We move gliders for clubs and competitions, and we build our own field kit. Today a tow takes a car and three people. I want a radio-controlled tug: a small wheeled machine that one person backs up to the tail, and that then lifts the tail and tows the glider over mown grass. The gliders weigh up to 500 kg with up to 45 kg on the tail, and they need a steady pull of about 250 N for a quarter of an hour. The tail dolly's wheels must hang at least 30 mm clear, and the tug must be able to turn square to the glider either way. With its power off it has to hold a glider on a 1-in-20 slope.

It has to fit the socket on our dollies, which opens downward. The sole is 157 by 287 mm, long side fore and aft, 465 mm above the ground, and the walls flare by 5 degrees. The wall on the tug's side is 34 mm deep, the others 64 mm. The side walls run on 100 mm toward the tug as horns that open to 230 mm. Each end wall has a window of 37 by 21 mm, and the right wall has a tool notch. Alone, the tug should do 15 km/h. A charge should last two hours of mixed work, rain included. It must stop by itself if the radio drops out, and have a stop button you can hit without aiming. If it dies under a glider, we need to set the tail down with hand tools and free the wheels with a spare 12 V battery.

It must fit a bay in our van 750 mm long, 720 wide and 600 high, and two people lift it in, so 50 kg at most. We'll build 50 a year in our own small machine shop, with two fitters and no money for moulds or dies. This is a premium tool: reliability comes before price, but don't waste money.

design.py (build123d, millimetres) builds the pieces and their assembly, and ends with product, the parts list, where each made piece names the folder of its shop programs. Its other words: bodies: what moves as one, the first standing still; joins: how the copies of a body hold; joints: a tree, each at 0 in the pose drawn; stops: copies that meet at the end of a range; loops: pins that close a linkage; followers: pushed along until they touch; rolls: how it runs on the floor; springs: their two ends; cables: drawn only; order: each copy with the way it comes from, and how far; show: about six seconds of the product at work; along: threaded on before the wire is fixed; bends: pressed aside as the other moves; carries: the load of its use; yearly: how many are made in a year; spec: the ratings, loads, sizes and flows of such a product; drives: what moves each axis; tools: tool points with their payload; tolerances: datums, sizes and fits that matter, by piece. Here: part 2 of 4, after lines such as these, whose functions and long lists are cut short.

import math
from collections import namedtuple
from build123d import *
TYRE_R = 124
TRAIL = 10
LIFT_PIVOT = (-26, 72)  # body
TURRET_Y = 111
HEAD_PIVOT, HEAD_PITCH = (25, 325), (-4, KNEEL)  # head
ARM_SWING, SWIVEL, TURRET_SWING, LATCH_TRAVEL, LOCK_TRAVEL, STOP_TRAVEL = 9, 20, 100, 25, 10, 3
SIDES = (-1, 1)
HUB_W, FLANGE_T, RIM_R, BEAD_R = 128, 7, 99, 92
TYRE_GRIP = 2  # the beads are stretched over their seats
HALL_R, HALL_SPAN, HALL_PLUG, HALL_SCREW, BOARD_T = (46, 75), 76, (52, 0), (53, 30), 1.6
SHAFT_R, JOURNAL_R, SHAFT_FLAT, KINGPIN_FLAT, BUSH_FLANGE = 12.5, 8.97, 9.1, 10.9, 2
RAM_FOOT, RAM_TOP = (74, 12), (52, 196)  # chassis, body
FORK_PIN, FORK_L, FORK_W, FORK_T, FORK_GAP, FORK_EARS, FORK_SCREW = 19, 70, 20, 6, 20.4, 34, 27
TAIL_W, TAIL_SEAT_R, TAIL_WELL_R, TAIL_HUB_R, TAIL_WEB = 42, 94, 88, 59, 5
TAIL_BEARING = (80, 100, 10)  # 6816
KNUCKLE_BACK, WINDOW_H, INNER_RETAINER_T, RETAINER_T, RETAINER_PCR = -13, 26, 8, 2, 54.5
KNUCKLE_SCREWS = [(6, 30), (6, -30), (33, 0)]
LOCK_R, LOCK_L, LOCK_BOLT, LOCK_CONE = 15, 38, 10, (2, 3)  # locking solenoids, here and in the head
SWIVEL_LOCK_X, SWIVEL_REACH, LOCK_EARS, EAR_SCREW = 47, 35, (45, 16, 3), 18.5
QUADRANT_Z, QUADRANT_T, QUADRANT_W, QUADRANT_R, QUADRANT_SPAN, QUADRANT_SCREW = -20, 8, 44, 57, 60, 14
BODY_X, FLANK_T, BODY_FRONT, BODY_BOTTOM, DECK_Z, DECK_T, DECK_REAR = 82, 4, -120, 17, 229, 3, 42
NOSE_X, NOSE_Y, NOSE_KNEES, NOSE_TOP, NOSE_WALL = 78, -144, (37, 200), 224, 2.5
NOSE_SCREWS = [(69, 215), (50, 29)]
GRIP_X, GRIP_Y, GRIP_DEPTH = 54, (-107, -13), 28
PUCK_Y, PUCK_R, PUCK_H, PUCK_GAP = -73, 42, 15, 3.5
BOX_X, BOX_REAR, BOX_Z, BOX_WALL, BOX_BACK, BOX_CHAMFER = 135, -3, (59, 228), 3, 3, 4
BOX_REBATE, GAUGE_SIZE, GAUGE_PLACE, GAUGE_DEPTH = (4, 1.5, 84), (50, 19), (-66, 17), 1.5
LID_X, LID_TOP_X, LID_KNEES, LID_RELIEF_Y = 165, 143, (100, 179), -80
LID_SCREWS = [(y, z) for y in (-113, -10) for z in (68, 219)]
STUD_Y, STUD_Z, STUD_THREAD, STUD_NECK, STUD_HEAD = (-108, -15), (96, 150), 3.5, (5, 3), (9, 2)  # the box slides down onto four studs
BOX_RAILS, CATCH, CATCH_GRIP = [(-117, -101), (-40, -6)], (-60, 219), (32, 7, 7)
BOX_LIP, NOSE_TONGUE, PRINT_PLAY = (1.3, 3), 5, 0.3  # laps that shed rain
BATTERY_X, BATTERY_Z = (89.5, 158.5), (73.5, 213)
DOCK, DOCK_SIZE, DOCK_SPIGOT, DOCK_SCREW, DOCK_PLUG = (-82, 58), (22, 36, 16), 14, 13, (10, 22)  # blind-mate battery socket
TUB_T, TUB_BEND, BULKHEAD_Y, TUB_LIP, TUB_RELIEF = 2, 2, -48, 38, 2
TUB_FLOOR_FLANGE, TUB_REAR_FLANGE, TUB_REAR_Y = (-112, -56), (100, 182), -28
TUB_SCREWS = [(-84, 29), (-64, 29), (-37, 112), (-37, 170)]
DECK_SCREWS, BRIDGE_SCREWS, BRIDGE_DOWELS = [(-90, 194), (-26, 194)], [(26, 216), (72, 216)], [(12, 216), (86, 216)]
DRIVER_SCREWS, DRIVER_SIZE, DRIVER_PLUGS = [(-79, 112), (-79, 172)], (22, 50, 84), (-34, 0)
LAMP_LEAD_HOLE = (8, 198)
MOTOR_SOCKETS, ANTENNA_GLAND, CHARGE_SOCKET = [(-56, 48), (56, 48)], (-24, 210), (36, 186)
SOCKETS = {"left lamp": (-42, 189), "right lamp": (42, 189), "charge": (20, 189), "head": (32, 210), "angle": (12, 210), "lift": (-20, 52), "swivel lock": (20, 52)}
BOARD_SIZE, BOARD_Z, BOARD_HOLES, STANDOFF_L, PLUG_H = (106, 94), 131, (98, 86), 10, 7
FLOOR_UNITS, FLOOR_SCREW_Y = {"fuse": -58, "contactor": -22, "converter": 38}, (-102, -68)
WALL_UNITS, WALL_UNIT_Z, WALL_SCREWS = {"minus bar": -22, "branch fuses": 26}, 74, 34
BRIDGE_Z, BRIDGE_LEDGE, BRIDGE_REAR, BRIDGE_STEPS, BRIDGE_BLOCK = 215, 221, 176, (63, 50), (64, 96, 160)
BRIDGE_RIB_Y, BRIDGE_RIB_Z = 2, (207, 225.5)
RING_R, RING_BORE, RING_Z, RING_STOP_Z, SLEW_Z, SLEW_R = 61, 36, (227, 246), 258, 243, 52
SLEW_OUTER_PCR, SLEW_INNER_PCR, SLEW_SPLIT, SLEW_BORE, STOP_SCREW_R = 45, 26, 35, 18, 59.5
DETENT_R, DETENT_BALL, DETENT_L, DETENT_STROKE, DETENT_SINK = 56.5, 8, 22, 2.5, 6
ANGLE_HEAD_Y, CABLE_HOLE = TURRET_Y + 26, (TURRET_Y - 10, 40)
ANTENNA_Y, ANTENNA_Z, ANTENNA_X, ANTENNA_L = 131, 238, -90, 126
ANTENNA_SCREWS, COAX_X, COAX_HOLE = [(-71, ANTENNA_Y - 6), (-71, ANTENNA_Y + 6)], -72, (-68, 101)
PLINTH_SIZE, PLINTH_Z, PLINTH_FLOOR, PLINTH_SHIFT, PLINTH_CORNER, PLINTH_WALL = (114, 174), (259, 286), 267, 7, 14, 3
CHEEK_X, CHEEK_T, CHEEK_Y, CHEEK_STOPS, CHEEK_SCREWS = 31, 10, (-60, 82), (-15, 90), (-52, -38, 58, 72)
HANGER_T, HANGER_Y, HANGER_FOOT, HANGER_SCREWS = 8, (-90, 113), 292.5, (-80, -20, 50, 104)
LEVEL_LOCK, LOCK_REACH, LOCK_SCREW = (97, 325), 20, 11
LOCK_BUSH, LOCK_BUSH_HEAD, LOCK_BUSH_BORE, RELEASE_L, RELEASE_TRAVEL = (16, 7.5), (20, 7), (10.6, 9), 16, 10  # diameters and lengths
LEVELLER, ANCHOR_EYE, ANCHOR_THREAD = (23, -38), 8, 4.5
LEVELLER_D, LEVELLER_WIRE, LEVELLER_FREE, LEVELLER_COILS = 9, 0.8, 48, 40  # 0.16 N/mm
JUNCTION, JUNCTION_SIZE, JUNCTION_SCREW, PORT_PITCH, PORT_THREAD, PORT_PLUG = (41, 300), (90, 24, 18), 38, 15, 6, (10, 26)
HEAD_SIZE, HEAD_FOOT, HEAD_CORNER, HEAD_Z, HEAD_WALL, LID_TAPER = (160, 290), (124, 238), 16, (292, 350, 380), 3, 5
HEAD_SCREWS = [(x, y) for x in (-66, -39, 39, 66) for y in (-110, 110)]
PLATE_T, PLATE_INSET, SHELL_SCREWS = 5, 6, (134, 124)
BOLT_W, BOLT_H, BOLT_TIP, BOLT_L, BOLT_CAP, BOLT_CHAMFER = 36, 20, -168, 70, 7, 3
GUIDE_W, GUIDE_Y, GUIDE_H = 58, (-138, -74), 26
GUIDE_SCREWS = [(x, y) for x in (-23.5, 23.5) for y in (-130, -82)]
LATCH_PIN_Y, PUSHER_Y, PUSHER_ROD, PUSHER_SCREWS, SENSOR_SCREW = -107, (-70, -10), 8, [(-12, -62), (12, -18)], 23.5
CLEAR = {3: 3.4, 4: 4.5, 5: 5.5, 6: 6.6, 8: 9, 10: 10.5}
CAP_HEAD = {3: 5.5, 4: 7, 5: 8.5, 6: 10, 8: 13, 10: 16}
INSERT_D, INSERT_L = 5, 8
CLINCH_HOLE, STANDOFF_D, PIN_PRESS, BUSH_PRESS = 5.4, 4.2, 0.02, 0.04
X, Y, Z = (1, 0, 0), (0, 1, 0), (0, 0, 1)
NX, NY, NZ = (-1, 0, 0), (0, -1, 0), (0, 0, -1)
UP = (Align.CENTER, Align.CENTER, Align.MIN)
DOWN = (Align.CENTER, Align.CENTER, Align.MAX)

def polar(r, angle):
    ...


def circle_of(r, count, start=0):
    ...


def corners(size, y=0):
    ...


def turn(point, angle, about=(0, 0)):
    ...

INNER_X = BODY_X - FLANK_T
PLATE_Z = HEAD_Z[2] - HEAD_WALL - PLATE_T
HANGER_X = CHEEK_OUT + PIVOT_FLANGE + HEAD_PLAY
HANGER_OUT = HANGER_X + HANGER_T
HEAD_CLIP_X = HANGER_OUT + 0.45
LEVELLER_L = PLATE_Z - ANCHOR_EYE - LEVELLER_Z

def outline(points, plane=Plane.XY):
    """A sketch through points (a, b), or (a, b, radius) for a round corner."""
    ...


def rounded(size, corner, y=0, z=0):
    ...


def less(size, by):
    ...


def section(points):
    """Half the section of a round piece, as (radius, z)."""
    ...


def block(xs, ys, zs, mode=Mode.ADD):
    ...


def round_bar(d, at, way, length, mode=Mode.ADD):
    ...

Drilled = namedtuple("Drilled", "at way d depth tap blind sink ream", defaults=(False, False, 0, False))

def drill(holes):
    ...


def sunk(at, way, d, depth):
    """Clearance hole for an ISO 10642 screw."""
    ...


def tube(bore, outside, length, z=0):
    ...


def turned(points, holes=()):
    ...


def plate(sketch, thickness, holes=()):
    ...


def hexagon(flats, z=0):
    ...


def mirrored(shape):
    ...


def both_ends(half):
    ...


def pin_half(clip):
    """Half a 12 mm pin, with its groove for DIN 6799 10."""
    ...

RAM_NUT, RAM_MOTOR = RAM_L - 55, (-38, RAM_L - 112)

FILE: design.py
def make_actuator_rod():
    return turned([(0, -9), (9, -9), (10, -8), (10, RAM_NUT), (12.5, RAM_NUT), (12.5, RAM_NUT + 10), (0, RAM_NUT + 10)], [Drilled((11, 0, 0), NX, 8.1, 22)])


# ---------------------------------------------------------------- third wheel
SEAT_IN, SEAT_OUT, SEAT_W = TAIL_BEARING[0] / 2, TAIL_BEARING[1] / 2, TAIL_BEARING[2]
TAIL_FLANGE, TAIL_SHOULDER = TAIL_W / 2 - 3, SEAT_W + 2
TAIL_SECTION = [(SEAT_OUT - 2.5, -TAIL_SHOULDER), (TAIL_WELL_R + 1, -TAIL_SHOULDER), (TAIL_SEAT_R - 3, -TAIL_FLANGE), (TAIL_SEAT_R + 1, -TAIL_FLANGE - 1), (TAIL_SEAT_R + 1, -TAIL_W / 2), (RIM_R, -TAIL_W / 2), (RIM_R, -TAIL_FLANGE), (TAIL_SEAT_R, 2 - TAIL_FLANGE),
                (TAIL_SEAT_R, TAIL_FLANGE - 2), (RIM_R, TAIL_FLANGE), (RIM_R, TAIL_W / 2), (TAIL_SEAT_R + 1, TAIL_W / 2), (TAIL_SEAT_R + 1, TAIL_FLANGE + 1), (TAIL_SEAT_R - 3, TAIL_FLANGE), (TAIL_WELL_R + 1, SEAT_W), (SEAT_OUT + 0.5, SEAT_W), (SEAT_OUT - 0.01, SEAT_W - 0.5), (SEAT_OUT - 0.01, -SEAT_W), (SEAT_OUT - 2.5, -SEAT_W)]
TAIL_HOLES = [Drilled((*p, SEAT_W), NZ, 3, 8, tap=True, blind=True) for p in circle_of(RETAINER_PCR, 6)]
TAIL_DISH = (TAIL_HUB_R, TAIL_WELL_R - 4)


def make_tail_rim():
    with BuildPart() as part:
        revolve(section(TAIL_SECTION), Axis.Z)
        for s in SIDES:
            revolve(section([(r, s * z) for r, z in ((TAIL_DISH[0], TAIL_WEB / 2), (TAIL_DISH[1], TAIL_WEB / 2), (TAIL_DISH[1], TAIL_W), (TAIL_DISH[0], TAIL_W))]), Axis.Z, mode=Mode.SUBTRACT)
        drill(TAIL_HOLES)
    return part.part


def make_tail_tyre():
    half = [(TAIL_SEAT_R - TYRE_GRIP, TAIL_FLANGE - 2.8), (RIM_R, TAIL_FLANGE), (RIM_R + 2, TAIL_W / 2 + 1, 2), (TYRE_R, TAIL_W / 2 + 1, 19)]
    with BuildPart() as part:
        revolve(section([(p[0], -p[1], *p[2:]) for p in half] + half[::-1]), Axis.Z)
        revolve(section([(RIM_R, -14, 3), (TYRE_R - 7, -14, 12), (TYRE_R - 7, 14, 12), (RIM_R, 14, 3)]), Axis.Z, mode=Mode.SUBTRACT)  # air chamber
    return part.part


KNUCKLE_SECTION = [(0, KNUCKLE_BACK), (SEAT_IN + 2.5, KNUCKLE_BACK), (SEAT_IN + 2.5, -SEAT_W), (SEAT_IN, -SEAT_W), (SEAT_IN, SEAT_W - 0.5), (SEAT_IN - 0.5, SEAT_W), (0, SEAT_W)]
KNUCKLE_HOLES = [*[Drilled((*p, SEAT_W), NZ, 4, 10, tap=True, blind=True) for p in KNUCKLE_SCREWS], Drilled((19, 0, SEAT_W), NZ, 16, SEAT_W - KNUCKLE_BACK)]
KINGPIN_SPOT, KINGPIN_SPOT_D = 32, 10
KINGPIN_HOLE = Drilled((-TRAIL, KINGPIN_SPOT, 0), NY, 8 - PIN_PRESS, KINGPIN_SPOT + SEAT_IN, ream=True)


def knuckle_window(reach=-KNUCKLE_BACK):
    """Its ends meet the shaft at full swivel, so far from the kingpin."""
    half = SHAFT_R / math.cos(math.radians(SWIVEL)) + reach * math.tan(math.radians(SWIVEL))
    return outline([(-TRAIL + a * half, b * WINDOW_H / 2, 4.5) for a, b in ((-1, -1), (1, -1), (1, 1), (-1, 1))])


def make_knuckle():
    with BuildPart() as part:
        revolve(section(KNUCKLE_SECTION), Axis.Z)
        extrude(knuckle_window(), 20, both=True, mode=Mode.SUBTRACT)
        round_bar(KINGPIN_SPOT_D, KINGPIN_HOLE.at, Y, 10, Mode.SUBTRACT)
        drill([KINGPIN_HOLE, *KNUCKLE_HOLES])
    return part.part


QUADRANT_ROOT, QUADRANT_PLACES = SEAT_W + INNER_RETAINER_T, [(s * QUADRANT_SCREW - TRAIL, QUADRANT_Z) for s in SIDES]
INNER_RETAINER_HOLES = [*[sunk((*p, INNER_RETAINER_T), NZ, 4, INNER_RETAINER_T) for p in KNUCKLE_SCREWS], *[sunk((*p, 0), Z, 4, INNER_RETAINER_T) for p in QUADRANT_PLACES]]


def make_inner_retainer():
    with BuildPart() as part:
        with BuildSketch():
            Circle(SEAT_IN + 2.5)
            add(knuckle_window(SEAT_W + INNER_RETAINER_T + 3), mode=Mode.SUBTRACT)
        extrude(amount=INNER_RETAINER_T)
        drill(INNER_RETAINER_HOLES)
    return part.part


QUADRANT_HOLES = [*[Drilled((QUADRANT_ROOT, s * QUADRANT_SCREW, QUADRANT_T / 2), X, 4, 13.5, tap=True, blind=True) for s in SIDES],
                  Drilled((SWIVEL_LOCK_X, 0, QUADRANT_T), NZ, LOCK_BOLT + 0.4, QUADRANT_T, sink=LOCK_BOLT + 1.4)]


def quadrant_plan(root=QUADRANT_ROOT):
    """About the kingpin."""
    with BuildSketch() as sketch:
        with BuildLine():
            rim = ThreePointArc(*[polar(QUADRANT_R, k * QUADRANT_SPAN / 2) for k in (-1, 0, 1)])
            Polyline(rim @ 1, (root, QUADRANT_W / 2), (root, -QUADRANT_W / 2), rim @ 0)
        make_face()
        fillet(sketch.vertices().group_by(Axis.X)[-1], 3)
    return sketch.face()


def make_swivel_quadrant():
    """It swings under the rear shaft. The swivel bolt rides on it, and drops in when the wheel trails straight."""
    return plate(quadrant_plan(), QUADRANT_T, QUADRANT_HOLES)


def make_outer_retainer():
    with BuildPart() as part:
        with BuildSketch():
            Circle(TAIL_HUB_R)
            Circle(SEAT_OUT - 2.5, mode=Mode.SUBTRACT)
            with PolarLocations(RETAINER_PCR, 6):
                Circle(CLEAR[3] / 2, mode=Mode.SUBTRACT)
        extrude(amount=RETAINER_T)
    return part.part


# Locking solenoids: the bolt stands out of z = 0, and a spring inside pushes it out.
LOCK_BORE = LOCK_BOLT / 2 + 0.05
LOCK_SECTION = [(0, -LOCK_L), (LOCK_R, -LOCK_L), (LOCK_R, 0), (LOCK_BORE, 0), (LOCK_BORE, -10), (LOCK_BORE + 2, -10), (LOCK_BORE + 2, -18 - LOCK_TRAVEL), (0, -18 - LOCK_TRAVEL)]
LOCK_HOLES = [Drilled((s * LOCK_SCREW, 0, 0), NZ, 3, 7, tap=True, blind=True) for s in SIDES]


def make_lock():
    return turned(LOCK_SECTION, LOCK_HOLES)


def make_swivel_solenoid():
    with BuildPart() as part:
        revolve(section(LOCK_SECTION), Axis.Z)
        with BuildSketch():
            RectangleRounded(*LOCK_EARS[:2], 4)
            Circle(LOCK_BORE, mode=Mode.SUBTRACT)
        extrude(amount=-LOCK_EARS[2])
        drill([Drilled((s * EAR_SCREW, 0, 0), NZ, CLEAR[3], LOCK_EARS[2]) for s in SIDES])
    return part.part


def lock_bolt(reach):
    """Its cone finds a hole that is 2 mm out of line; the load bears on the straight part."""
    r, (taper, length) = LOCK_BOLT / 2, LOCK_CONE
    return turned([(0, -18), (r + 2, -18), (r + 2, -10), (r, -10), (r, reach - length), (r - taper, reach), (0, reach)])


# ---------------------------------------------------------------- body
SKIN_Z, DECK_BEAM_Z = DECK_Z - DECK_T, NOSE_SCREWS[0][1] - 7
FLANK_SIDE = [(BODY_FRONT, BODY_BOTTOM, 2), (-52, BODY_BOTTOM, 4), (-42, 38, 4), (20, 38, 10), (101, 150, 20), (101, DECK_Z), (DECK_REAR, DECK_Z), (DECK_REAR, SKIN_Z), (BODY_FRONT, SKIN_Z)]
STUDS, DOCK_SCREWS = [(y, z) for y in STUD_Y for z in STUD_Z], [(DOCK[0] + s * DOCK_SCREW, DOCK[1]) for s in SIDES]


def flank_holes(side):
    z, way = (FLANK_T, NZ) if side > 0 else (0, Z)
    return [Drilled((*LIFT_PIVOT, z), way, 12, FLANK_T, sink=12.8, ream=True), *[Drilled((*p, z), way, 4, FLANK_T, tap=True) for p in STUDS], *[Drilled((*p, z), way, 6.02, FLANK_T, ream=True) for p in BRIDGE_DOWELS],
            *[sunk((*p, z), way, 4, FLANK_T) for p in TUB_SCREWS + DECK_SCREWS + DRIVER_SCREWS], *[sunk((*p, z), way, 5, FLANK_T) for p in BRIDGE_SCREWS]]


def flank(side):
    openings = [(*DOCK, DOCK_SPIGOT), *[(*p, 4) for p in DOCK_SCREWS], (*CATCH, 5), (*LAMP_LEAD_HOLE, 12), *[(*CHARGE_SOCKET, 16.2)] * (side > 0)]
    with BuildPart() as part:
        with BuildSketch():
            add(outline(FLANK_SIDE))
            for y, z, d in openings:
                with Locations((y, z)):
                    Circle(d / 2, mode=Mode.SUBTRACT)
        extrude(amount=FLANK_T)
        drill(flank_holes(side))
    return part.part


def make_flank_left():
    return flank(-1)


def make_flank_right():
    return flank(1)


TUB_X, TUB_ROOT, TUB_TOP, TUB_NOTCH = INNER_X - 0.3, INNER_X - TUB_BEND - TUB_T - TUB_RELIEF, SKIN_Z - 0.5, (GRIP_X - 2.5, DECK_Z - GRIP_DEPTH - 2.5)
BOARD_PLACES = [(x, BOARD_Z + z) for x, z in corners(BOARD_HOLES)]
WALL_PLACES = [(x + s * WALL_SCREWS / 2, WALL_UNIT_Z) for x in WALL_UNITS.values() for s in SIDES]
BULKHEAD_HOLES = [*[(*p, 16.2) for p in MOTOR_SOCKETS], *[(*p, 12.2) for p in (*SOCKETS.values(), ANTENNA_GLAND)], *[(*p, STANDOFF_D) for p in BOARD_PLACES], *[(*p, CLEAR[4]) for p in WALL_PLACES]]
FLOOR_HOLES = [(x, y) for x in FLOOR_UNITS.values() for y in FLOOR_SCREW_Y]


def angle_section(corner, legs, plane):
    """A sheet bent at an outer corner, with legs that reach legs[0] along the first axis and legs[1] along the second."""
    (a, b), (da, db) = corner, (math.copysign(TUB_T, legs[0] - corner[0]), math.copysign(TUB_T, legs[1] - corner[1]))
    return outline([(a, b, TUB_BEND + TUB_T), (legs[0], b), (legs[0], b + db), (a + da, b + db, TUB_BEND), (a + da, legs[1]), (a, legs[1])], plane)


def make_tub():
    floor, wall = BODY_BOTTOM + TUB_T, BULKHEAD_Y - TUB_T
    with BuildPart() as part:
        extrude(angle_section((BULKHEAD_Y, BODY_BOTTOM), (BODY_FRONT + 10, TUB_TOP), Plane.YZ), TUB_X, both=True)
        extrude(angle_section((BODY_FRONT, BODY_BOTTOM), (BODY_FRONT + 10, TUB_LIP), Plane.YZ), TUB_ROOT, both=True)
        for s in SIDES:
            block((s * TUB_ROOT, s * BODY_X), (BODY_FRONT, TUB_FLOOR_FLANGE[1] + TUB_RELIEF), (BODY_BOTTOM, floor), Mode.SUBTRACT)
            block((s * TUB_ROOT, s * BODY_X), (wall, BULKHEAD_Y), (TUB_REAR_FLANGE[0] - TUB_RELIEF, TUB_REAR_FLANGE[1] + TUB_RELIEF), Mode.SUBTRACT)
            block((s * TUB_NOTCH[0], s * BODY_X), (wall, BULKHEAD_Y), (TUB_NOTCH[1], DECK_Z), Mode.SUBTRACT)
            extrude(angle_section((s * INNER_X, BODY_BOTTOM), (s * TUB_ROOT, TUB_LIP), Plane.XZ.offset(-TUB_FLOOR_FLANGE[0])), TUB_FLOOR_FLANGE[1] - TUB_FLOOR_FLANGE[0], dir=Y)
            extrude(angle_section((s * INNER_X, wall), (s * TUB_ROOT, TUB_REAR_Y), Plane.XY.offset(TUB_REAR_FLANGE[0])), TUB_REAR_FLANGE[1] - TUB_REAR_FLANGE[0], dir=Z)
            drill([*[Drilled((s * INNER_X, *p), (-s, 0, 0), CLINCH_HOLE, TUB_T) for p in TUB_SCREWS], Drilled((s * NOSE_SCREWS[1][0], BODY_FRONT, NOSE_SCREWS[1][1]), Y, CLINCH_HOLE, TUB_T)])
        drill([*[Drilled((x, wall, z), Y, d, TUB_T) for x, z, d in BULKHEAD_HOLES], *[Drilled((*p, floor), NZ, CLEAR[4], TUB_T) for p in FLOOR_HOLES]])
    return part.part


def make_deck():
    floor = DECK_Z - GRIP_DEPTH
    with BuildPart() as part:
        block((-BODY_X, BODY_X), (BODY_FRONT, DECK_REAR - 0.3), (SKIN_Z, DECK_Z))
        chamfer(part.edges().filter_by(Axis.X).group_by(Axis.Y)[0].sort_by(Axis.Z)[-1], 2)
        block((-TUB_X, TUB_X), (BODY_FRONT, GRIP_Y[0] - 2), (DECK_BEAM_Z, SKIN_Z))
        for s in SIDES:
            block((s * (GRIP_X - 2), s * INNER_X), (GRIP_Y[0] - 2, GRIP_Y[1] + 2), (floor - 2, SKIN_Z))
            for y, z in DECK_SCREWS:
                block((s * (INNER_X - 12), s * INNER_X), (y - 6, y + 6), (z - 6, floor))
            block((s * GRIP_X, s * (INNER_X - 1.5)), GRIP_Y, (floor, DECK_Z), Mode.SUBTRACT)
            block((s * GRIP_X, s * BODY_X), GRIP_Y, (SKIN_Z, DECK_Z), Mode.SUBTRACT)
            extrude(Pos(s * BODY_X, 0, 0) * rounded((2 * (BODY_X - GRIP_X + 3), GRIP_Y[1] - GRIP_Y[0] + 6), 3, sum(GRIP_Y) / 2, DECK_Z), -0.8, mode=Mode.SUBTRACT)
            round_bar(4, (s * (GRIP_X + 8), GRIP_Y[1], floor + 2), Y, 2, Mode.SUBTRACT)  # drain
            round_bar(5, (s * INNER_X, *CATCH), (-s, 0, 0), 2, Mode.SUBTRACT)
            for p in DECK_SCREWS:
                round_bar(INSERT_D, (s * INNER_X, *p), (-s, 0, 0), INSERT_L + 1.5, Mode.SUBTRACT)
            round_bar(INSERT_D, (s * NOSE_SCREWS[0][0], BODY_FRONT, NOSE_SCREWS[0][1]), Y, INSERT_L + 1.5, Mode.SUBTRACT)
        block((-2, 2), (BULKHEAD_Y + 1, DECK_REAR - 6), (SKIN_Z - 8, SKIN_Z))  # rib
        round_bar(22.3, (0, PUCK_Y, SKIN_Z), Z, DECK_T, Mode.SUBTRACT)  # IEC 60947-5-1 panel hole
    return part.part


def make_nose():
    w, seat = NOSE_WALL, BODY_FRONT - 4
    with BuildPart() as part:
        extrude(outline([(BODY_FRONT, BODY_BOTTOM), (BODY_FRONT, NOSE_TOP), (BODY_FRONT - 3, NOSE_TOP), (NOSE_Y, NOSE_KNEES[1]), (NOSE_Y, NOSE_KNEES[0]), (BODY_FRONT - 5, BODY_BOTTOM)], Plane.YZ), NOSE_X, both=True)
        with BuildPart(mode=Mode.SUBTRACT):
            extrude(outline([(BODY_FRONT, BODY_BOTTOM + w), (BODY_FRONT, NOSE_TOP - w), (BODY_FRONT - 1.8, NOSE_TOP - w), (NOSE_Y + w, NOSE_KNEES[1] - 1), (NOSE_Y + w, NOSE_KNEES[0] + 1), (BODY_FRONT - 4, BODY_BOTTOM + w)], Plane.YZ), NOSE_X - w, both=True)
            for x, z in NOSE_SCREWS:
                for s in SIDES:
                    block((s * (x - 7), s * (x + 7)), (NOSE_Y, BODY_FRONT), (z - 7, z + 7), Mode.SUBTRACT)
        for s in SIDES:  # tongues along the flanks, and plugs for the tub's corners
            block((s * (NOSE_X - w), s * TUB_X), (BODY_FRONT, BODY_FRONT + NOSE_TONGUE), (BODY_BOTTOM, DECK_BEAM_Z - PRINT_PLAY))
            block((s * (TUB_ROOT + PRINT_PLAY), s * TUB_X), (BODY_FRONT, TUB_FLOOR_FLANGE[0] - PRINT_PLAY), (BODY_BOTTOM, TUB_LIP))
        for x, z in NOSE_SCREWS:
            for s in SIDES:
                round_bar(CLEAR[4], (s * x, BODY_FRONT, z), NY, 5, Mode.SUBTRACT)
                round_bar(8, (s * x, seat, z), NY, 30, Mode.SUBTRACT)
    return part.part


def box_end(inset, x):
    """The outline that box and lid share, seen from the side."""
    (y0, y1), (z0, z1), c = (BODY_FRONT + inset, BOX_REAR - inset), (BOX_Z[0] + inset, BOX_Z[1] - inset), BOX_CHAMFER
    return outline([(y0, z0), (y1, z0), (y1, z1 - c), (y1 - c, z1), (y0 + c, z1), (y0, z1 - c)], Plane.YZ.offset(x))


def box_lip(play):
    """The box's lip, or with play its rebate in the lid."""
    with BuildPart() as part:
        extrude(box_end(BOX_WALL - BOX_LIP[0] - play, BOX_X), BOX_LIP[1] + play, dir=X)
        extrude(box_end(BOX_WALL + play, BOX_X), BOX_LIP[1] + play, dir=X, mode=Mode.SUBTRACT)
    return part.part


def corner_bosses(xs):
    for y, z in LID_SCREWS:
        block(xs, (y - 5.5, y + 5.5), (z - 6, z + 5.5) if z < 100 else (z - 5.5, z + 6), Mode.SUBTRACT)


def box_slot(y, width, xs, top):
    """A slot in the box's back, open at the bottom and round at the top."""
    block(xs, (y - width / 2, y + width / 2), (BOX_Z[0], top), Mode.SUBTRACT)
    round_bar(width, (xs[0], y, top), X, xs[1] - xs[0], Mode.SUBTRACT)


DOCK_TOP, DOCK_MID = DOCK[1] + DOCK_SIZE[2] / 2, BODY_X + DOCK_SIZE[0] - 8


def make_side_box_right():
    """With its lid and pack it is the battery, which lifts off upward when the catch is unscrewed."""
    back, neck, play = BODY_X + BOX_BACK, BODY_X + STUD_NECK[1] - PRINT_PLAY, 2 * PRINT_PLAY
    dock_x, dock_y = BODY_X + DOCK_SIZE[0] + 1, (DOCK[0] - DOCK_SIZE[1] / 2 - 1, DOCK[0] + DOCK_SIZE[1] / 2 + 1)
    with BuildPart() as part:
        extrude(box_end(0, BODY_X), BOX_X - BODY_X, dir=X)
        with BuildPart(mode=Mode.SUBTRACT):
            extrude(box_end(BOX_WALL, back), BOX_X - back, dir=X)
            corner_bosses((back, BOX_X))
            for ys in BOX_RAILS:  # the pack lies on them
                block((back, BATTERY_X[0]), ys, BOX_Z, Mode.SUBTRACT)
            block((back, dock_x + 3), (BODY_FRONT, dock_y[1] + 3), (BOX_Z[0], BATTERY_Z[0]), Mode.SUBTRACT)
            block((back, BODY_X + 12), (CATCH[0] - 6, CATCH[0] + 6), (CATCH[1] - 5.5, BOX_Z[1]), Mode.SUBTRACT)
        block((BODY_X, BODY_X + BOX_REBATE[0]), (BODY_FRONT, BODY_FRONT + BOX_REBATE[1]), (BOX_REBATE[2], BOX_Z[1]), Mode.SUBTRACT)
        for y in STUD_Y:
            box_slot(y, STUD_NECK[0] + play, (BODY_X, neck), STUD_Z[1] - PRINT_PLAY)
            box_slot(y, STUD_HEAD[0] + 2 * play, (neck, neck + STUD_HEAD[1] + play + 0.2), STUD_Z[1])
        box_slot(LIFT_PIVOT[0], 22, (BODY_X, neck + STUD_HEAD[1] + play + 0.2), LIFT_PIVOT[1])  # clears the pivot pin
        block((BODY_X, dock_x), dock_y, (BOX_Z[0], DOCK_TOP + 1), Mode.SUBTRACT)
        with Locations((DOCK_MID, DOCK[0], DOCK_TOP)):
            Box(DOCK_PLUG[0] + 4.3, DOCK_PLUG[1] + 4.3, BATTERY_Z[0] - DOCK_TOP, align=UP, mode=Mode.SUBTRACT)
        block((DOCK_MID, dock_x + 3), (DOCK[0] - 4, DOCK[0] + 4), (DOCK_TOP, BATTERY_Z[0]), Mode.SUBTRACT)  # for the pack's lead
        round_bar(3, (BOX_X - 10, BOX_REAR - 15, BOX_Z[0]), Z, BOX_WALL, Mode.SUBTRACT)  # drain
        add(box_lip(0))
        round_bar(INSERT_D, (BODY_X, *CATCH), X, INSERT_L + 1.5, Mode.SUBTRACT)
        for p in LID_SCREWS:
            round_bar(INSERT_D, (BOX_X, *p), NX, INSERT_L + 2, Mode.SUBTRACT)
    return part.part


def make_side_box_left():
    return mirrored(make_side_box_right())


def lid_shape(inset):
    """The lid's outside, or with an inset the room in it."""
    x, (z0, z1), k = LID_X - inset, (BOX_Z[0] + inset, BOX_Z[1] - inset), 0.4 * inset
    with BuildPart() as part:
        extrude(outline([(BOX_X, z0), (LID_X - 12 - k, z0), (x, BOX_Z[0] + 19 + k), (x, LID_KNEES[1] - k, 8), (LID_TOP_X - 1.6 * k, z1), (BOX_X, z1)], Plane.XZ), -BODY_FRONT, dir=NY)
        extrude(box_end(inset, BOX_X), LID_X - BOX_X, dir=X, mode=Mode.INTERSECT)
        extrude(outline([(LID_TOP_X + 3 - 1.1 * inset, BOX_Z[0]), (LID_X + 5, BOX_Z[0]), (LID_X + 5, LID_KNEES[0]), (LID_X - 1.1 * inset, LID_KNEES[0])], Plane.XZ.offset(-LID_RELIEF_Y - inset)), -BODY_FRONT, dir=NY, mode=Mode.SUBTRACT)
    return part.part


def gauge_plane(s):
    """On the lid's upper slope, with z pointing out."""
    slope = Vector(s * (LID_X - LID_TOP_X), 0, LID_KNEES[1] - BOX_Z[1]).normalized()
    return Plane(Vector(s * LID_TOP_X, GAUGE_PLACE[0], BOX_Z[1]) + slope * GAUGE_PLACE[1], x_dir=(0, s, 0), z_dir=(-s * slope.Z, 0, s * slope.X))


def make_box_lid_right():
    with BuildPart() as part:
        add(lid_shape(0))
        with BuildPart(mode=Mode.SUBTRACT):
            add(lid_shape(BOX_WALL))
            corner_bosses((BOX_X, LID_X))
        add(box_lip(PRINT_PLAY), mode=Mode.SUBTRACT)
        for p in LID_SCREWS:
            round_bar(CLEAR[4], (BOX_X, *p), X, 5, Mode.SUBTRACT)
            round_bar(8, (BOX_X + 4, *p), X, 30, Mode.SUBTRACT)
        with Locations(gauge_plane(1)):
            Box(*GAUGE_SIZE, GAUGE_DEPTH, align=DOWN, mode=Mode.SUBTRACT)
            Cylinder(3, BOX_WALL + 1, align=DOWN, mode=Mode.SUBTRACT)  # for the gauge's lead
    return part.part


def make_box_lid_left():
    return mirrored(make_box_lid_right())


BATTERY_W, BOX_MID = BOX_REAR - BODY_FRONT - 2 * BOX_WALL - 1, (BODY_FRONT + BOX_REAR) / 2
PAD_SIZE, PAD_T, PAD_Z = (90, 60), 5, 140  # squeezed to 3.5


def make_battery():
    (x0, x1), (z0, z1) = BATTERY_X, BATTERY_Z
    with BuildPart() as part:
        extrude(outline([(x0, z0), (x1 - 13, z0), (x1, z0 + 30), (x1, z1 - 37), (x1 - 17, z1), (x0, z1)], Plane.XZ), BATTERY_W / 2, both=True)
    return part.part


def make_gauge():
    with BuildPart() as part:
        with Locations((0, 0, -GAUGE_DEPTH)):
            Box(*less(GAUGE_SIZE, 0.5), 1, align=UP)
    return part.part


DOCK_HOLES = [Drilled((s * DOCK_SCREW, 0, 0), Z, 3, 6.5, tap=True, blind=True) for s in SIDES]


def make_battery_socket():
    """It stands on the flank with y up; its contacts float, and lie deep in the pocket."""
    depth, width, height = DOCK_SIZE
    with BuildPart() as part:
        Box(width, height, depth, align=UP)
        Cylinder(DOCK_SPIGOT / 2 - 0.3, FLANK_T + 1, align=DOWN)
        with Locations((0, height / 2, DOCK_MID - BODY_X)):
            Box(DOCK_PLUG[1] + 0.6, height + 2, DOCK_PLUG[0] + 0.6, mode=Mode.SUBTRACT)
        drill(DOCK_HOLES)
    return part.part


def make_battery_plug():
    with BuildPart() as part:
        with Locations((0, 0, DOCK_TOP + 1)):
            Box(DOCK_PLUG[0] + 4, DOCK_PLUG[1] + 4, BATTERY_Z[0] - DOCK_TOP - 1, align=UP)
            Box(*DOCK_PLUG, DOCK_SIZE[2] / 2 + 1, align=DOWN)
    return part.part


def make_box_stud():
    (neck, length), (head, t) = STUD_NECK, STUD_HEAD
    return screw(4, STUD_THREAD, [(2, 0), (neck / 2, 0), (neck / 2, length), (head / 2, length), (head / 2, length + t)], length + 0.3)


def make_box_catch():
    """A wing screw, M4 x 12."""
    length, width, height = CATCH_GRIP
    with BuildPart() as part:
        with BuildSketch(Plane.XY.offset(2)):
            SlotOverall(length, width)
        extrude(amount=height - 2)
        Cylinder(5, height, align=UP)
        Cylinder(2, 12, align=DOWN)
    return part.part


def make_battery_pad():
    with BuildPart() as part:
        with BuildSketch():
            RectangleRounded(*PAD_SIZE, 6)
        extrude(amount=PAD_T)
    return part.part


PUCK_RECESS, PLUNGER_STUD = 3.5, 8
PUCK_SECTION = [(0, PUCK_RECESS), (17, PUCK_RECESS), (17, 0), (PUCK_R - 0.5, 0), (PUCK_R, 0.5), (PUCK_R, PUCK_H - 1), (PUCK_R - 1, PUCK_H), (6.5, PUCK_H), (6, PUCK_H + 0.8), (0, PUCK_H + 0.8)]
PUCK_HOLES = [Drilled((0, 0, PUCK_RECESS), Z, 4, PLUNGER_STUD + 0.5, tap=True, blind=True)]
PLUNGER_TOP = PUCK_GAP + PUCK_RECESS


def make_stop_button():
    return turned(PUCK_SECTION, PUCK_HOLES)


def make_stop_switch():
    return turned([(0, -42), (10, -42), (10, -14), (11, -14), (11, 0), (15, 0), (15, 3.5), (7.05, 3.5), (7.05, -6), (8.55, -6), (8.55, -10 - STOP_TRAVEL), (0, -10 - STOP_TRAVEL)])

def make_stop_plunger():
    return turned([(0, -10), (8.5, -10), (8.5, -6), (7, -6), (7, PLUNGER_TOP), (2, PLUNGER_TOP), (2, PLUNGER_TOP + PLUNGER_STUD), (0, PLUNGER_TOP + PLUNGER_STUD)])


def unit_holes(spacing):
    return [Drilled((0, s * spacing / 2, 0), Z, 4, 7, tap=True, blind=True) for s in SIDES]


FLOOR_UNIT_HOLES, DRIVER_HOLES = unit_holes(FLOOR_SCREW_Y[1] - FLOOR_SCREW_Y[0]), unit_holes(DRIVER_SCREWS[1][1] - DRIVER_SCREWS[0][1])


def make_motor_controller():
    t, w, length = DRIVER_SIZE
    with BuildPart() as part:
        Box(w, length, t, align=UP)
        with Locations((0, 0, t)):
            with GridLocations(7, 0, 7, 1):
                Box(3.5, length, 4, align=DOWN, mode=Mode.SUBTRACT)
        block((-11, 11), (-length / 2 - 6, -length / 2), (8, 19))  # keyed sockets: motor, supply, signals
        for y in DRIVER_PLUGS:
            block((-9, 9), (y - 5, y + 5), (t - 4, t + 3))
        drill(DRIVER_HOLES)
    return part.part


def make_fuse():
    with BuildPart() as part:
        Box(20, 50, 12, align=UP)
        block((-6, 6), (-9, 9), (12, 18))
        for s in SIDES:
            round_bar(8, (0, s * 15, 12), Z, 6)  # MIDI studs, 30 apart
        drill(FLOOR_UNIT_HOLES)
    return part.part


WALL_UNIT_HOLES = unit_holes(WALL_SCREWS)


def make_minus_bar():
    with BuildPart() as part:
        Box(14, 46, 11, align=UP)
        with Locations((0, 0, 11)):
            with GridLocations(0, 12, 1, 3):
                Cylinder(4, 5, align=UP)
        drill(WALL_UNIT_HOLES)
    return part.part


def make_branch_fuses():
    with BuildPart() as part:
        Box(16, 46, 11, align=UP)
        block((-6, 6), (-11, 11), (11, 19))
        drill(WALL_UNIT_HOLES)
    return part.part


def make_contactor():
    with BuildPart() as part:
        Box(36, 50, 12, align=UP)
        Cylinder(17.5, 32, align=UP)
        for s in SIDES:
            round_bar(8, (0, s * 10, 32), Z, 6)
        drill(FLOOR_UNIT_HOLES)
    return part.part


def make_converter():
    with BuildPart() as part:
        Box(60, 50, 21, align=UP)
        with Locations((0, 0, 21)):
            with GridLocations(7, 0, 7, 1):
                Box(3.5, 50, 4, align=DOWN, mode=Mode.SUBTRACT)
        drill(FLOOR_UNIT_HOLES)
    return part.part


def make_charge_socket():
    return turned([(0, -10), (8, -10), (8, 0), (10.5, 0), (10.5, 2), (8, 2), (8, 8), (6.5, 8), (6.5, 0), (0, 0)])


def panel_socket(d, flange):
    """It goes into the bulkhead from inside, so that its pigtail passes no hole."""
    return turned([(0, -TUB_T - 6), (flange / 2, -TUB_T - 6), (flange / 2, -TUB_T), (d / 2, -TUB_T), (d / 2, 12), (0, 12)])


def cable_plug(d, outside, length):
    r = outside / 2
    return turned([(d / 2, 5), (r, 5), (r, 15), (r - 1, 15), (r - 1, length - 8), (d / 2 - 2, length), (0, length), (0, 12), (d / 2, 12)])


def make_radio_relay():
    with BuildPart() as part:
        Box(20, 10, 12, align=UP)
    return part.part


def make_control_board():
    with BuildPart() as part:
        with BuildSketch():
            RectangleRounded(*BOARD_SIZE, 3)
            with Locations(*corners(BOARD_HOLES)):
                Circle(1.6, mode=Mode.SUBTRACT)
        extrude(amount=BOARD_T)
    return part.part


# ---------------------------------------------------------------- turret and head
BRIDGE_HALF = [(BRIDGE_BLOCK[0], DECK_REAR, 7), (BRIDGE_BLOCK[0], BRIDGE_RIB_Y), (INNER_X, BRIDGE_RIB_Y), (INNER_X, BRIDGE_REAR - 26, 6), (INNER_X - 26, BRIDGE_REAR, 6)]
BRIDGE_PLAN = BRIDGE_HALF + [(-p[0], *p[1:]) for p in BRIDGE_HALF[::-1]]
RING_PLACES = circle_of(SLEW_OUTER_PCR, 6)
ANGLE_HEAD_SCREWS = [(s * 5, ANGLE_HEAD_Y) for s in SIDES]
BRIDGE_HOLES = [*[sunk((x, TURRET_Y + y, BRIDGE_Z), Z, 6, RING_Z[0] - BRIDGE_Z) for x, y in RING_PLACES],
                *[Drilled((s * FORK_SCREW, RAM_TOP[0], BRIDGE_Z), Z, 5, RING_Z[0] - BRIDGE_Z, tap=True) for s in SIDES],
                *[sunk((*p, BRIDGE_Z), Z, 3, RING_Z[0] - BRIDGE_Z) for p in ANGLE_HEAD_SCREWS],
                *[sunk((*p, BRIDGE_LEDGE), Z, 3, DECK_Z - BRIDGE_LEDGE) for p in ANTENNA_SCREWS], Drilled((*COAX_HOLE, DECK_Z), NZ, 5, DECK_Z - BRIDGE_Z),
                *[Drilled((s * INNER_X, *p), (-s, 0, 0), 5, 9.5, tap=True, blind=True) for s in SIDES for p in BRIDGE_SCREWS],
                *[Drilled((s * INNER_X, *p), (-s, 0, 0), 6 - PIN_PRESS, 8.5, blind=True, sink=6.6, ream=True) for s in SIDES for p in BRIDGE_DOWELS]]


def bridge_block():
    """The thick part underneath; the rest clears the frame plates and the third wheel."""
    x, front, rear = BRIDGE_BLOCK
    half = [*BRIDGE_HALF[:3], (INNER_X, front), (x, front, 7), (x, rear, 10)]
    return outline(half + [(-p[0], *p[1:]) for p in half[::-1]])


def bridge_recess(step):
    with BuildSketch() as sketch:
        with Locations((0, TURRET_Y)):
            RectangleRounded(2 * BRIDGE_STEPS[step], 170, 12)
            Circle(RING_R + 0.1)
    return sketch.face()


def make_bridge():
    with BuildPart() as part:
        extrude(outline(BRIDGE_PLAN, Plane.XY.offset(BRIDGE_LEDGE)), DECK_Z - BRIDGE_LEDGE)
        extrude(Pos(0, 0, BRIDGE_Z) * bridge_block(), BRIDGE_LEDGE - BRIDGE_Z)
        for s in SIDES:  # ribs, whose dowels pass the lift's moment to the flanks
            block((s * BRIDGE_BLOCK[0], s * INNER_X), (BRIDGE_RIB_Y, BRIDGE_BLOCK[1]), (BRIDGE_RIB_Z[0], BRIDGE_Z))
        block((-INNER_X, INNER_X), (BRIDGE_RIB_Y, DECK_REAR), (BRIDGE_RIB_Z[1], DECK_Z), Mode.SUBTRACT)
        for step, z in enumerate((DECK_Z - 1, RING_Z[0])):
            extrude(Pos(0, 0, z) * bridge_recess(step), 3, dir=Z, mode=Mode.SUBTRACT)
        round_bar(CABLE_HOLE[1], (0, CABLE_HOLE[0], BRIDGE_Z), Z, 20, Mode.SUBTRACT)
        drill(BRIDGE_HOLES)
    return part.part


RING_SECTION = [(RING_BORE, RING_Z[0]), (RING_R - 0.5, RING_Z[0]), (RING_R, RING_Z[0] + 0.5), (RING_R, RING_STOP_Z - 0.5), (RING_R - 0.5, RING_STOP_Z), (SLEW_R + 0.55, RING_STOP_Z), (SLEW_R + 0.05, RING_STOP_Z - 0.5), (SLEW_R + 0.05, SLEW_Z),
                (RING_BORE, SLEW_Z)]
RING_HOLES = [*[Drilled((*p, SLEW_Z), NZ, CLEAR[6], SLEW_Z - RING_Z[0]) for p in RING_PLACES], Drilled((0, DETENT_R, RING_STOP_Z), NZ, 3, 3, blind=True, sink=DETENT_SINK)]
STOP_ANGLE = TURRET_SWING - 90 + math.degrees(math.asin(CAP_HEAD[8] / 2 / STOP_SCREW_R))
RING_GAP = [(0, 0), polar(80, 180 - STOP_ANGLE), (-80, -80), (80, -80), polar(80, STOP_ANGLE)]


def make_turret_ring():
    """Its rim stands higher at the rear, and the ends of that part stop the turret. The detent's ball runs on it, and drops into a dimple when the turret is straight."""
    with BuildPart() as part:
        revolve(section(RING_SECTION), Axis.Z)
        extrude(outline(RING_GAP, Plane.XY.offset(RING_Z[1])), RING_STOP_Z - RING_Z[1], mode=Mode.SUBTRACT)
        drill(RING_HOLES)
    return part.part


SLEW_TOP = PLINTH_Z[0] + 1
SLEW_OUTER_HOLES = [Drilled((*p, SLEW_Z), Z, 6, 14, tap=True) for p in RING_PLACES]
SLEW_PLACES = circle_of(SLEW_INNER_PCR, 6, 30)
SLEW_INNER_HOLES = [Drilled((*p, SLEW_TOP), NZ, 6, SLEW_TOP - SLEW_Z - 2, tap=True) for p in SLEW_PLACES]


def make_slewing_outer():
    r, z = SLEW_SPLIT + 0.05, SLEW_Z
    return turned([(r, z), (SLEW_R, z), (SLEW_R, z + 14), (r, z + 14), (r, z + 10.05), (r + 4, z + 10.05), (r + 4, z + 4.95), (r, z + 4.95)], SLEW_OUTER_HOLES)


def make_slewing_inner():
    r, z = SLEW_SPLIT, SLEW_Z
    return turned([(SLEW_BORE, z + 2), (r, z + 2), (r, z + 5), (r + 4, z + 5), (r + 4, z + 10), (r, z + 10), (r, SLEW_TOP), (SLEW_BORE, SLEW_TOP)], SLEW_INNER_HOLES)


ANGLE_HEAD_HOLES = [Drilled((s * 5, 0, 0), Z, 3, 6, tap=True, blind=True) for s in SIDES]


def make_angle_sensor():
    with BuildPart() as part:
        Box(18, 10, SLEW_Z - 3 - RING_Z[0], align=UP)
        drill(ANGLE_HEAD_HOLES)
    return part.part


def make_antenna_block():
    with BuildPart() as part:
        block((ANTENNA_X, -65), (ANTENNA_Y - 11, ANTENNA_Y + 11), (DECK_Z, ANTENNA_Z + 10))
        chamfer(part.edges().filter_by(Axis.X).group_by(Axis.Z)[-1], 3)
        round_bar(8, (ANTENNA_X, ANTENNA_Y, ANTENNA_Z), X, 10, Mode.SUBTRACT)
        with BuildLine(Plane.XY.offset(ANTENNA_Z)) as way:  # for the coaxial lead
            FilletPolyline((ANTENNA_X, ANTENNA_Y), (COAX_X, ANTENNA_Y), (COAX_X, ANTENNA_Y - 14), radius=9)
        sweep(Plane((ANTENNA_X, ANTENNA_Y, ANTENNA_Z), z_dir=X) * Face(Wire.make_circle(1.8)), way.wire(), mode=Mode.SUBTRACT)
        for p in ANTENNA_SCREWS:
            round_bar(4, (*p, DECK_Z), Z, 5.5, Mode.SUBTRACT)
    return part.part


def make_antenna():
    return turned([(0, -9), (3.97, -9), (3.97, 0), (7.5, 0), (7.5, 30), (6, 92), (2.8, 100), (2.5, ANTENNA_L, 2), (0, ANTENNA_L)])


CHEEK_PLACES = [(s * (CHEEK_X + CHEEK_T / 2), y) for s in SIDES for y in CHEEK_SCREWS]
PLINTH_HOLES = [*[Drilled((*p, PLINTH_FLOOR), NZ, CLEAR[6], PLINTH_FLOOR - SLEW_TOP) for p in SLEW_PLACES],
                *[sunk((*p, PLINTH_Z[0]), Z, 5, PLINTH_FLOOR - PLINTH_Z[0]) for p in CHEEK_PLACES],
                Drilled((0, -STOP_SCREW_R, PLINTH_FLOOR), NZ, 8.2, PLINTH_FLOOR - PLINTH_Z[0]),
                *[Drilled((*p, PLINTH_FLOOR), NZ, d, PLINTH_FLOOR - PLINTH_Z[0], tap=True) for p, d in (((0, DETENT_R), 12), (LEVELLER, 4))]]
PLINTH_CABLE = 24


def plinth_pocket():
    return rounded(less(PLINTH_SIZE, PLINTH_WALL), PLINTH_CORNER - PLINTH_WALL, PLINTH_SHIFT)


def make_plinth():
    with BuildPart() as part:
        extrude(rounded(PLINTH_SIZE, PLINTH_CORNER, PLINTH_SHIFT, PLINTH_Z[0]), PLINTH_Z[1] - PLINTH_Z[0])
        extrude(Pos(0, 0, PLINTH_FLOOR) * plinth_pocket(), 30, mode=Mode.SUBTRACT)
        round_bar(2 * SLEW_SPLIT + 0.2, (0, 0, SLEW_TOP), NZ, 1, Mode.SUBTRACT)
        round_bar(PLINTH_CABLE, (0, 0, PLINTH_FLOOR), NZ, 10, Mode.SUBTRACT)
        drill(PLINTH_HOLES)
    return part.part


def make_detent():
    """Spring plunger M12; its lip keeps the ball in."""
    r = DETENT_BALL / 2
    lip = math.sqrt(r ** 2 - (r - DETENT_STROKE) ** 2) + 0.02
    with BuildPart() as part:
        revolve(section([(lip, 0), (5.2, 0), (6, 0.8), (6, DETENT_L - 0.8), (5.2, DETENT_L), (0, DETENT_L), (0, DETENT_BALL), (r + 0.05, DETENT_BALL), (r + 0.05, 0.8)]), Axis.Z)
        extrude(hexagon(6, DETENT_L), -5, mode=Mode.SUBTRACT)
    return part.part


def make_detent_ball():
    with BuildPart() as part:
        Sphere(DETENT_BALL / 2, align=UP)
    return part.part


# The head rocks on a pin through two cheeks, so that it stays level in its socket while the body rises. Cheeks and hangers are drawn in the head's (y, z).
def pitched(y, end):
    """A place under the load plate, with the head at one end of its pitch."""
    return turn((y, PLATE_Z), HEAD_PITCH[end], HEAD_PIVOT)


def windowed(side, windows):
    with BuildSketch() as sketch:
        add(outline(side))
        for window in windows:
            add(outline([(*p, 5) for p in window]), mode=Mode.SUBTRACT)
    return sketch.face()


LOBE_Y = LEVEL_LOCK[0] + LOCK_R + 4
CHEEK_SIDE = [(CHEEK_Y[0], PLINTH_FLOOR), (CHEEK_Y[1], PLINTH_FLOOR), (CHEEK_Y[1], PLINTH_Z[1] + 2, 5), (LOBE_Y, LEVEL_LOCK[1] - 14, 8), (LOBE_Y, LEVEL_LOCK[1] + 14, 8), pitched(CHEEK_STOPS[1], 0), pitched(HEAD_PIVOT[0] + 10, 0),
              pitched(HEAD_PIVOT[0] - 10, 1), pitched(CHEEK_STOPS[0], 1), (CHEEK_Y[0], PLINTH_Z[1], 10)]
CHEEK_WINDOWS = [[(-46, 290), (-7, 286), (3, 352), (-24, 342)], [(44, 312), (74, 312), (80, 357), (44, 359)]]
CHEEK_HOLES = [*[Drilled((y, PLINTH_FLOOR, CHEEK_T / 2), Y, 5, 13.5, tap=True, blind=True) for y in CHEEK_SCREWS],
               Drilled((*HEAD_PIVOT, CHEEK_T), NZ, 15, CHEEK_T, sink=15.8, ream=True), Drilled((*LEVEL_LOCK, CHEEK_T), NZ, LOCK_BOLT + 0.3, CHEEK_T),
               *[sunk((LEVEL_LOCK[0] + s * LOCK_SCREW, LEVEL_LOCK[1], CHEEK_T), NZ, 3, CHEEK_T) for s in SIDES],
               *[sunk((JUNCTION[0] + s * JUNCTION_SCREW, JUNCTION[1], 0), Z, 4, CHEEK_T) for s in SIDES]]


def make_head_cheek():
    """The two slopes of its top stop the head's pitch."""
    return plate(windowed(CHEEK_SIDE, CHEEK_WINDOWS), CHEEK_T, CHEEK_HOLES)


HANGER_SIDE = [(HANGER_Y[1], PLATE_Z), (HANGER_Y[0], PLATE_Z), (HANGER_Y[0], PLATE_Z - 19, 3), (HEAD_PIVOT[0] - 6, HEAD_PIVOT[1] - 18, 16), (82, HANGER_FOOT, 10), (102, HANGER_FOOT, 6), (HANGER_Y[1], LEVEL_LOCK[1], 20)]
HANGER_WINDOWS = [[(-62, 352), (8, 322), (8, 352)], [(44, 315), (74, 306), (82, 352), (44, 352)]]
HANGER_HOLES = [*[Drilled((y, PLATE_Z, HANGER_T / 2), NY, 4, 12.5, tap=True, blind=True) for y in HANGER_SCREWS],
                *[Drilled((*p, HANGER_T), NZ, d, HANGER_T, sink=d + 0.8, ream=True) for p, d in ((HEAD_PIVOT, 12), (LEVEL_LOCK, LOCK_BUSH[0]))]]


def make_head_hanger():
    """The level lock's bolt rides on its face, and drops into its bush when the head lies square on the plinth."""
    return plate(windowed(HANGER_SIDE, HANGER_WINDOWS), HANGER_T, HANGER_HOLES)


def make_head_pin():
    return turned(both_ends(pin_half(HEAD_CLIP_X)))


SPIGOT_END, SOCKET_R, SOCKET_FLOOR = -LOCK_BUSH[1], LOCK_BUSH_BORE[0] / 2, LOCK_BUSH_BORE[1] - LOCK_BUSH[1]
LOCK_BUSH_R, (LOCK_HEAD_D, LOCK_HEAD_L) = (LOCK_BUSH[0] + BUSH_PRESS) / 2, LOCK_BUSH_HEAD
LOCK_BUSH_SECTION = [(0, SOCKET_FLOOR), (SOCKET_R, SOCKET_FLOOR), (SOCKET_R, SPIGOT_END + 0.3), (SOCKET_R + 0.3, SPIGOT_END), (LOCK_BUSH_R - 0.5, SPIGOT_END), (LOCK_BUSH_R, SPIGOT_END + 0.5), (LOCK_BUSH_R, 0), (LOCK_HEAD_D / 2, 0),
                     (LOCK_HEAD_D / 2, LOCK_HEAD_L - 0.5), (LOCK_HEAD_D / 2 - 0.5, LOCK_HEAD_L), (0, LOCK_HEAD_L)]
LOCK_BUSH_HOLES = [Drilled((0, 0, SOCKET_FLOOR), Z, 6, LOCK_HEAD_L - SOCKET_FLOOR, tap=True)]


def make_lock_bush():
    """It takes the level lock's bolt. The release screw in its head, run in as far as it goes, jacks the bolt out."""
    return turned(LOCK_BUSH_SECTION, LOCK_BUSH_HOLES)


def make_levelling_spring():
    """It draws the unlocked head onto its front stop, where it is level while the body kneels."""
    return tube(LEVELLER_D - 2 * LEVELLER_WIRE, LEVELLER_D, LEVELLER_L)


def make_spring_anchor():
    with BuildPart() as part:
        Cylinder(2, ANCHOR_THREAD, align=DOWN)
        extrude(hexagon(7), 3)
        extrude(outline([(-3, 3), (3, 3), (3, ANCHOR_EYE + 3, 2.9), (-3, ANCHOR_EYE + 3, 2.9)], Plane.XZ), 1, both=True)
        round_bar(3, (0, -1, ANCHOR_EYE), Y, 2, Mode.SUBTRACT)
    return part.part


PORTS = [(k - 1.5) * PORT_PITCH for k in range(4)]
JUNCTION_HOLES = [Drilled((s * JUNCTION_SCREW, 0, 0), Z, 4, 8, tap=True, blind=True) for s in SIDES]


def make_junction_box():
    """Four sockets to IEC 61076-2-104 (M8 x 1); the trunk lead is moulded into its end."""
    with BuildPart() as part:
        extrude(rounded(JUNCTION_SIZE[:2], 3), JUNCTION_SIZE[2])
        drill([*JUNCTION_HOLES, *[Drilled((x, 0, JUNCTION_SIZE[2]), NZ, 8, PORT_THREAD + 1) for x in PORTS]])
    return part.part


def make_junction_plug():
    r, length = PORT_PLUG[0] / 2, PORT_PLUG[1]
    return turned([(0, -PORT_THREAD), (3.5, -PORT_THREAD), (4, 0.5 - PORT_THREAD), (4, 0), (r, 0), (r, 8), (r - 0.5, 8), (r - 0.5, length - 8), (2.5, length), (0, length)])


SHELL_PLACES = corners(SHELL_SCREWS)


def make_head_shell():
    """A skirt that hangs from the load plate, open below so that it passes over the plinth."""
    w, (z0, z1, _) = HEAD_WALL, HEAD_Z
    with BuildPart() as part:
        loft([rounded(HEAD_FOOT, HEAD_CORNER, PLINTH_SHIFT, z0), rounded(HEAD_SIZE, HEAD_CORNER, 0, z1)])
        extrude(rounded(less(HEAD_SIZE, w + 0.3), HEAD_CORNER - w - 0.3, 0, z1), 4, taper=LID_TAPER)  # lip
        loft([rounded(less(HEAD_FOOT, w), HEAD_CORNER - w, PLINTH_SHIFT, z0), rounded(less(HEAD_SIZE, w + 2.3), HEAD_CORNER - w - 2, 0, z1 - 3)], mode=Mode.SUBTRACT)
        extrude(rounded(less(HEAD_SIZE, w + 2.3), HEAD_CORNER - w - 2, 0, z1 - 3), 10, mode=Mode.SUBTRACT)
        block((-BOLT_W / 2 - 1, BOLT_W / 2 + 1), (BOLT_TIP, -BOLT_TIP), (z1, z1 + 5), Mode.SUBTRACT)
        for x, y in SHELL_PLACES:
            with Locations((x, y, PLATE_Z)):
                Box(less(HEAD_SIZE, w + 2.3)[0] - SHELL_SCREWS[0], 12, PLATE_Z - z1 + 10, align=DOWN)
            round_bar(INSERT_D, (x, y, PLATE_Z), NZ, INSERT_L + 1.5, Mode.SUBTRACT)
        round_bar(CAP_HEAD[6] + 2, (HANGER_OUT, *LEVEL_LOCK), X, HEAD_SIZE[0] / 2, Mode.SUBTRACT)  # for the release screw
    return part.part


def make_head_lid():
    """Its taper centres it in the socket, and lets it enter tilted."""
    w, z0, z1 = HEAD_WALL, HEAD_Z[1] + 0.3, HEAD_Z[2]
    with BuildPart() as part:
        extrude(rounded(HEAD_SIZE, HEAD_CORNER, 0, z0), z1 - z0, taper=LID_TAPER)
        extrude(rounded(less(HEAD_SIZE, w), HEAD_CORNER - w, 0, z0), z1 - w - z0, taper=LID_TAPER, mode=Mode.SUBTRACT)
        block((-BOLT_W / 2 - 0.6, BOLT_W / 2 + 0.6), (BOLT_TIP, -BOLT_TIP), (z0, PLATE_Z + 0.5), Mode.SUBTRACT)
        drill([sunk((*p, z1), NZ, 3, w)._replace(d=3.8) for p in HEAD_SCREWS])  # wide for the print's scatter
    return part.part


def at_both_ends(places):
    return [(s * x, s * y) for s in (1, -1) for x, y in places]


HANGER_PLACES = [(s * (HANGER_X + HANGER_T / 2), y) for s in SIDES for y in HANGER_SCREWS]
SENSOR_PLACES, SENSOR_NOSE = [(s * SENSOR_SCREW, 0) for s in SIDES], (12, 4.8)
PLATE_HOLES = [*[Drilled((*p, PLATE_T), NZ, 3, PLATE_T, tap=True) for p in HEAD_SCREWS + at_both_ends(PUSHER_SCREWS) + SENSOR_PLACES], *[Drilled((*p, PLATE_T), NZ, 4, PLATE_T, tap=True) for p in [*at_both_ends(GUIDE_SCREWS), LEVELLER]],
               *[sunk((*p, PLATE_T), NZ, 4, PLATE_T) for p in HANGER_PLACES + SHELL_PLACES]]


def make_load_plate():
    """It fills the lid, so that the socket's sole and walls bear on metal through 3 mm of nylon."""
    with BuildPart() as part:
        with BuildSketch():
            RectangleRounded(*less(HEAD_SIZE, PLATE_INSET), HEAD_CORNER - PLATE_INSET)
            Circle(SENSOR_NOSE[0] / 2 + 3, mode=Mode.SUBTRACT)
            with Locations(*[(s * 62, 0) for s in SIDES]):
                SlotOverall(100, 13, rotation=90, mode=Mode.SUBTRACT)
            with Locations(*corners((124, 172))):
                SlotOverall(28, 13, rotation=90, mode=Mode.SUBTRACT)
        extrude(amount=PLATE_T)
        drill(PLATE_HOLES)
    return part.part


BOLT_NECK, BOLT_REAR, BOLT_TOP = BOLT_TIP + BOLT_CAP, BOLT_TIP + BOLT_L, PLATE_Z - 0.2
BOLT_MID, CAP_SPIGOT = BOLT_TOP - BOLT_H / 2, (10, 6)
BOLT_HOLES = [Drilled((0, BOLT_REAR, BOLT_MID), NY, PUSHER_ROD + 1, 16, blind=True), Drilled((0, BOLT_NECK, BOLT_MID), Y, CAP_SPIGOT[0] + 0.4, CAP_SPIGOT[1] + 2, blind=True),
              Drilled((0, LATCH_PIN_Y, BOLT_TOP), NZ, 4 - PIN_PRESS, BOLT_H, sink=4.6, ream=True)]


def make_latch_bolt():
    with BuildPart() as part:
        block((-BOLT_W / 2, BOLT_W / 2), (BOLT_NECK, BOLT_REAR), (BOLT_TOP - BOLT_H, BOLT_TOP))
        drill(BOLT_HOLES)
    return part.part


def make_latch_cap():
    """It leads the bolt into the socket's window, and has no step that could hook on it."""
    with BuildPart() as part:
        with BuildSketch(Plane.XZ.offset(-BOLT_NECK)):
            with Locations((0, BOLT_MID)):
                RectangleRounded(*less((BOLT_W, BOLT_H), PRINT_PLAY), BOLT_CHAMFER + 1)
        extrude(amount=BOLT_CAP)
        chamfer(part.faces().sort_by(Axis.Y)[0].edges(), BOLT_CHAMFER)
        round_bar(CAP_SPIGOT[0], (0, BOLT_NECK, BOLT_MID), Y, CAP_SPIGOT[1])
    return part.part


GUIDE_FLOOR, GUIDE_BOTTOM, GUIDE_WAY = BOLT_TOP - BOLT_H - 0.05, PLATE_Z - GUIDE_H, BOLT_W + 0.3
GUIDE_HOLES = [Drilled((*p, PLATE_Z), NZ, CLEAR[4], GUIDE_H) for p in GUIDE_SCREWS]


def make_latch_guide():
    with BuildPart() as part:
        block((-GUIDE_W / 2, GUIDE_W / 2), GUIDE_Y, (GUIDE_BOTTOM, PLATE_Z))
        block((-GUIDE_WAY / 2, GUIDE_WAY / 2), GUIDE_Y, (GUIDE_FLOOR, PLATE_Z), Mode.SUBTRACT)
        drill(GUIDE_HOLES)
    return part.part


PUSHER_NUT, PUSHER_FLANGE = (PUSHER_Y[0] + 8, 6), 4


def make_latch_actuator():
    with BuildPart() as part:
        block((-8, 8), PUSHER_Y, (BOLT_TOP - BOLT_H, PLATE_Z))
        block((-16, 16), PUSHER_Y, (PLATE_Z - PUSHER_FLANGE, PLATE_Z))
        round_bar(PUSHER_ROD + 0.1, (0, PUSHER_Y[0], BOLT_MID), Y, 10, Mode.SUBTRACT)
        round_bar(PUSHER_ROD + 3.1, (0, PUSHER_NUT[0], BOLT_MID), Y, PUSHER_NUT[1] + LATCH_TRAVEL, Mode.SUBTRACT)
        drill([Drilled((*p, PLATE_Z), NZ, CLEAR[3], PUSHER_FLANGE) for p in PUSHER_SCREWS])
    return part.part
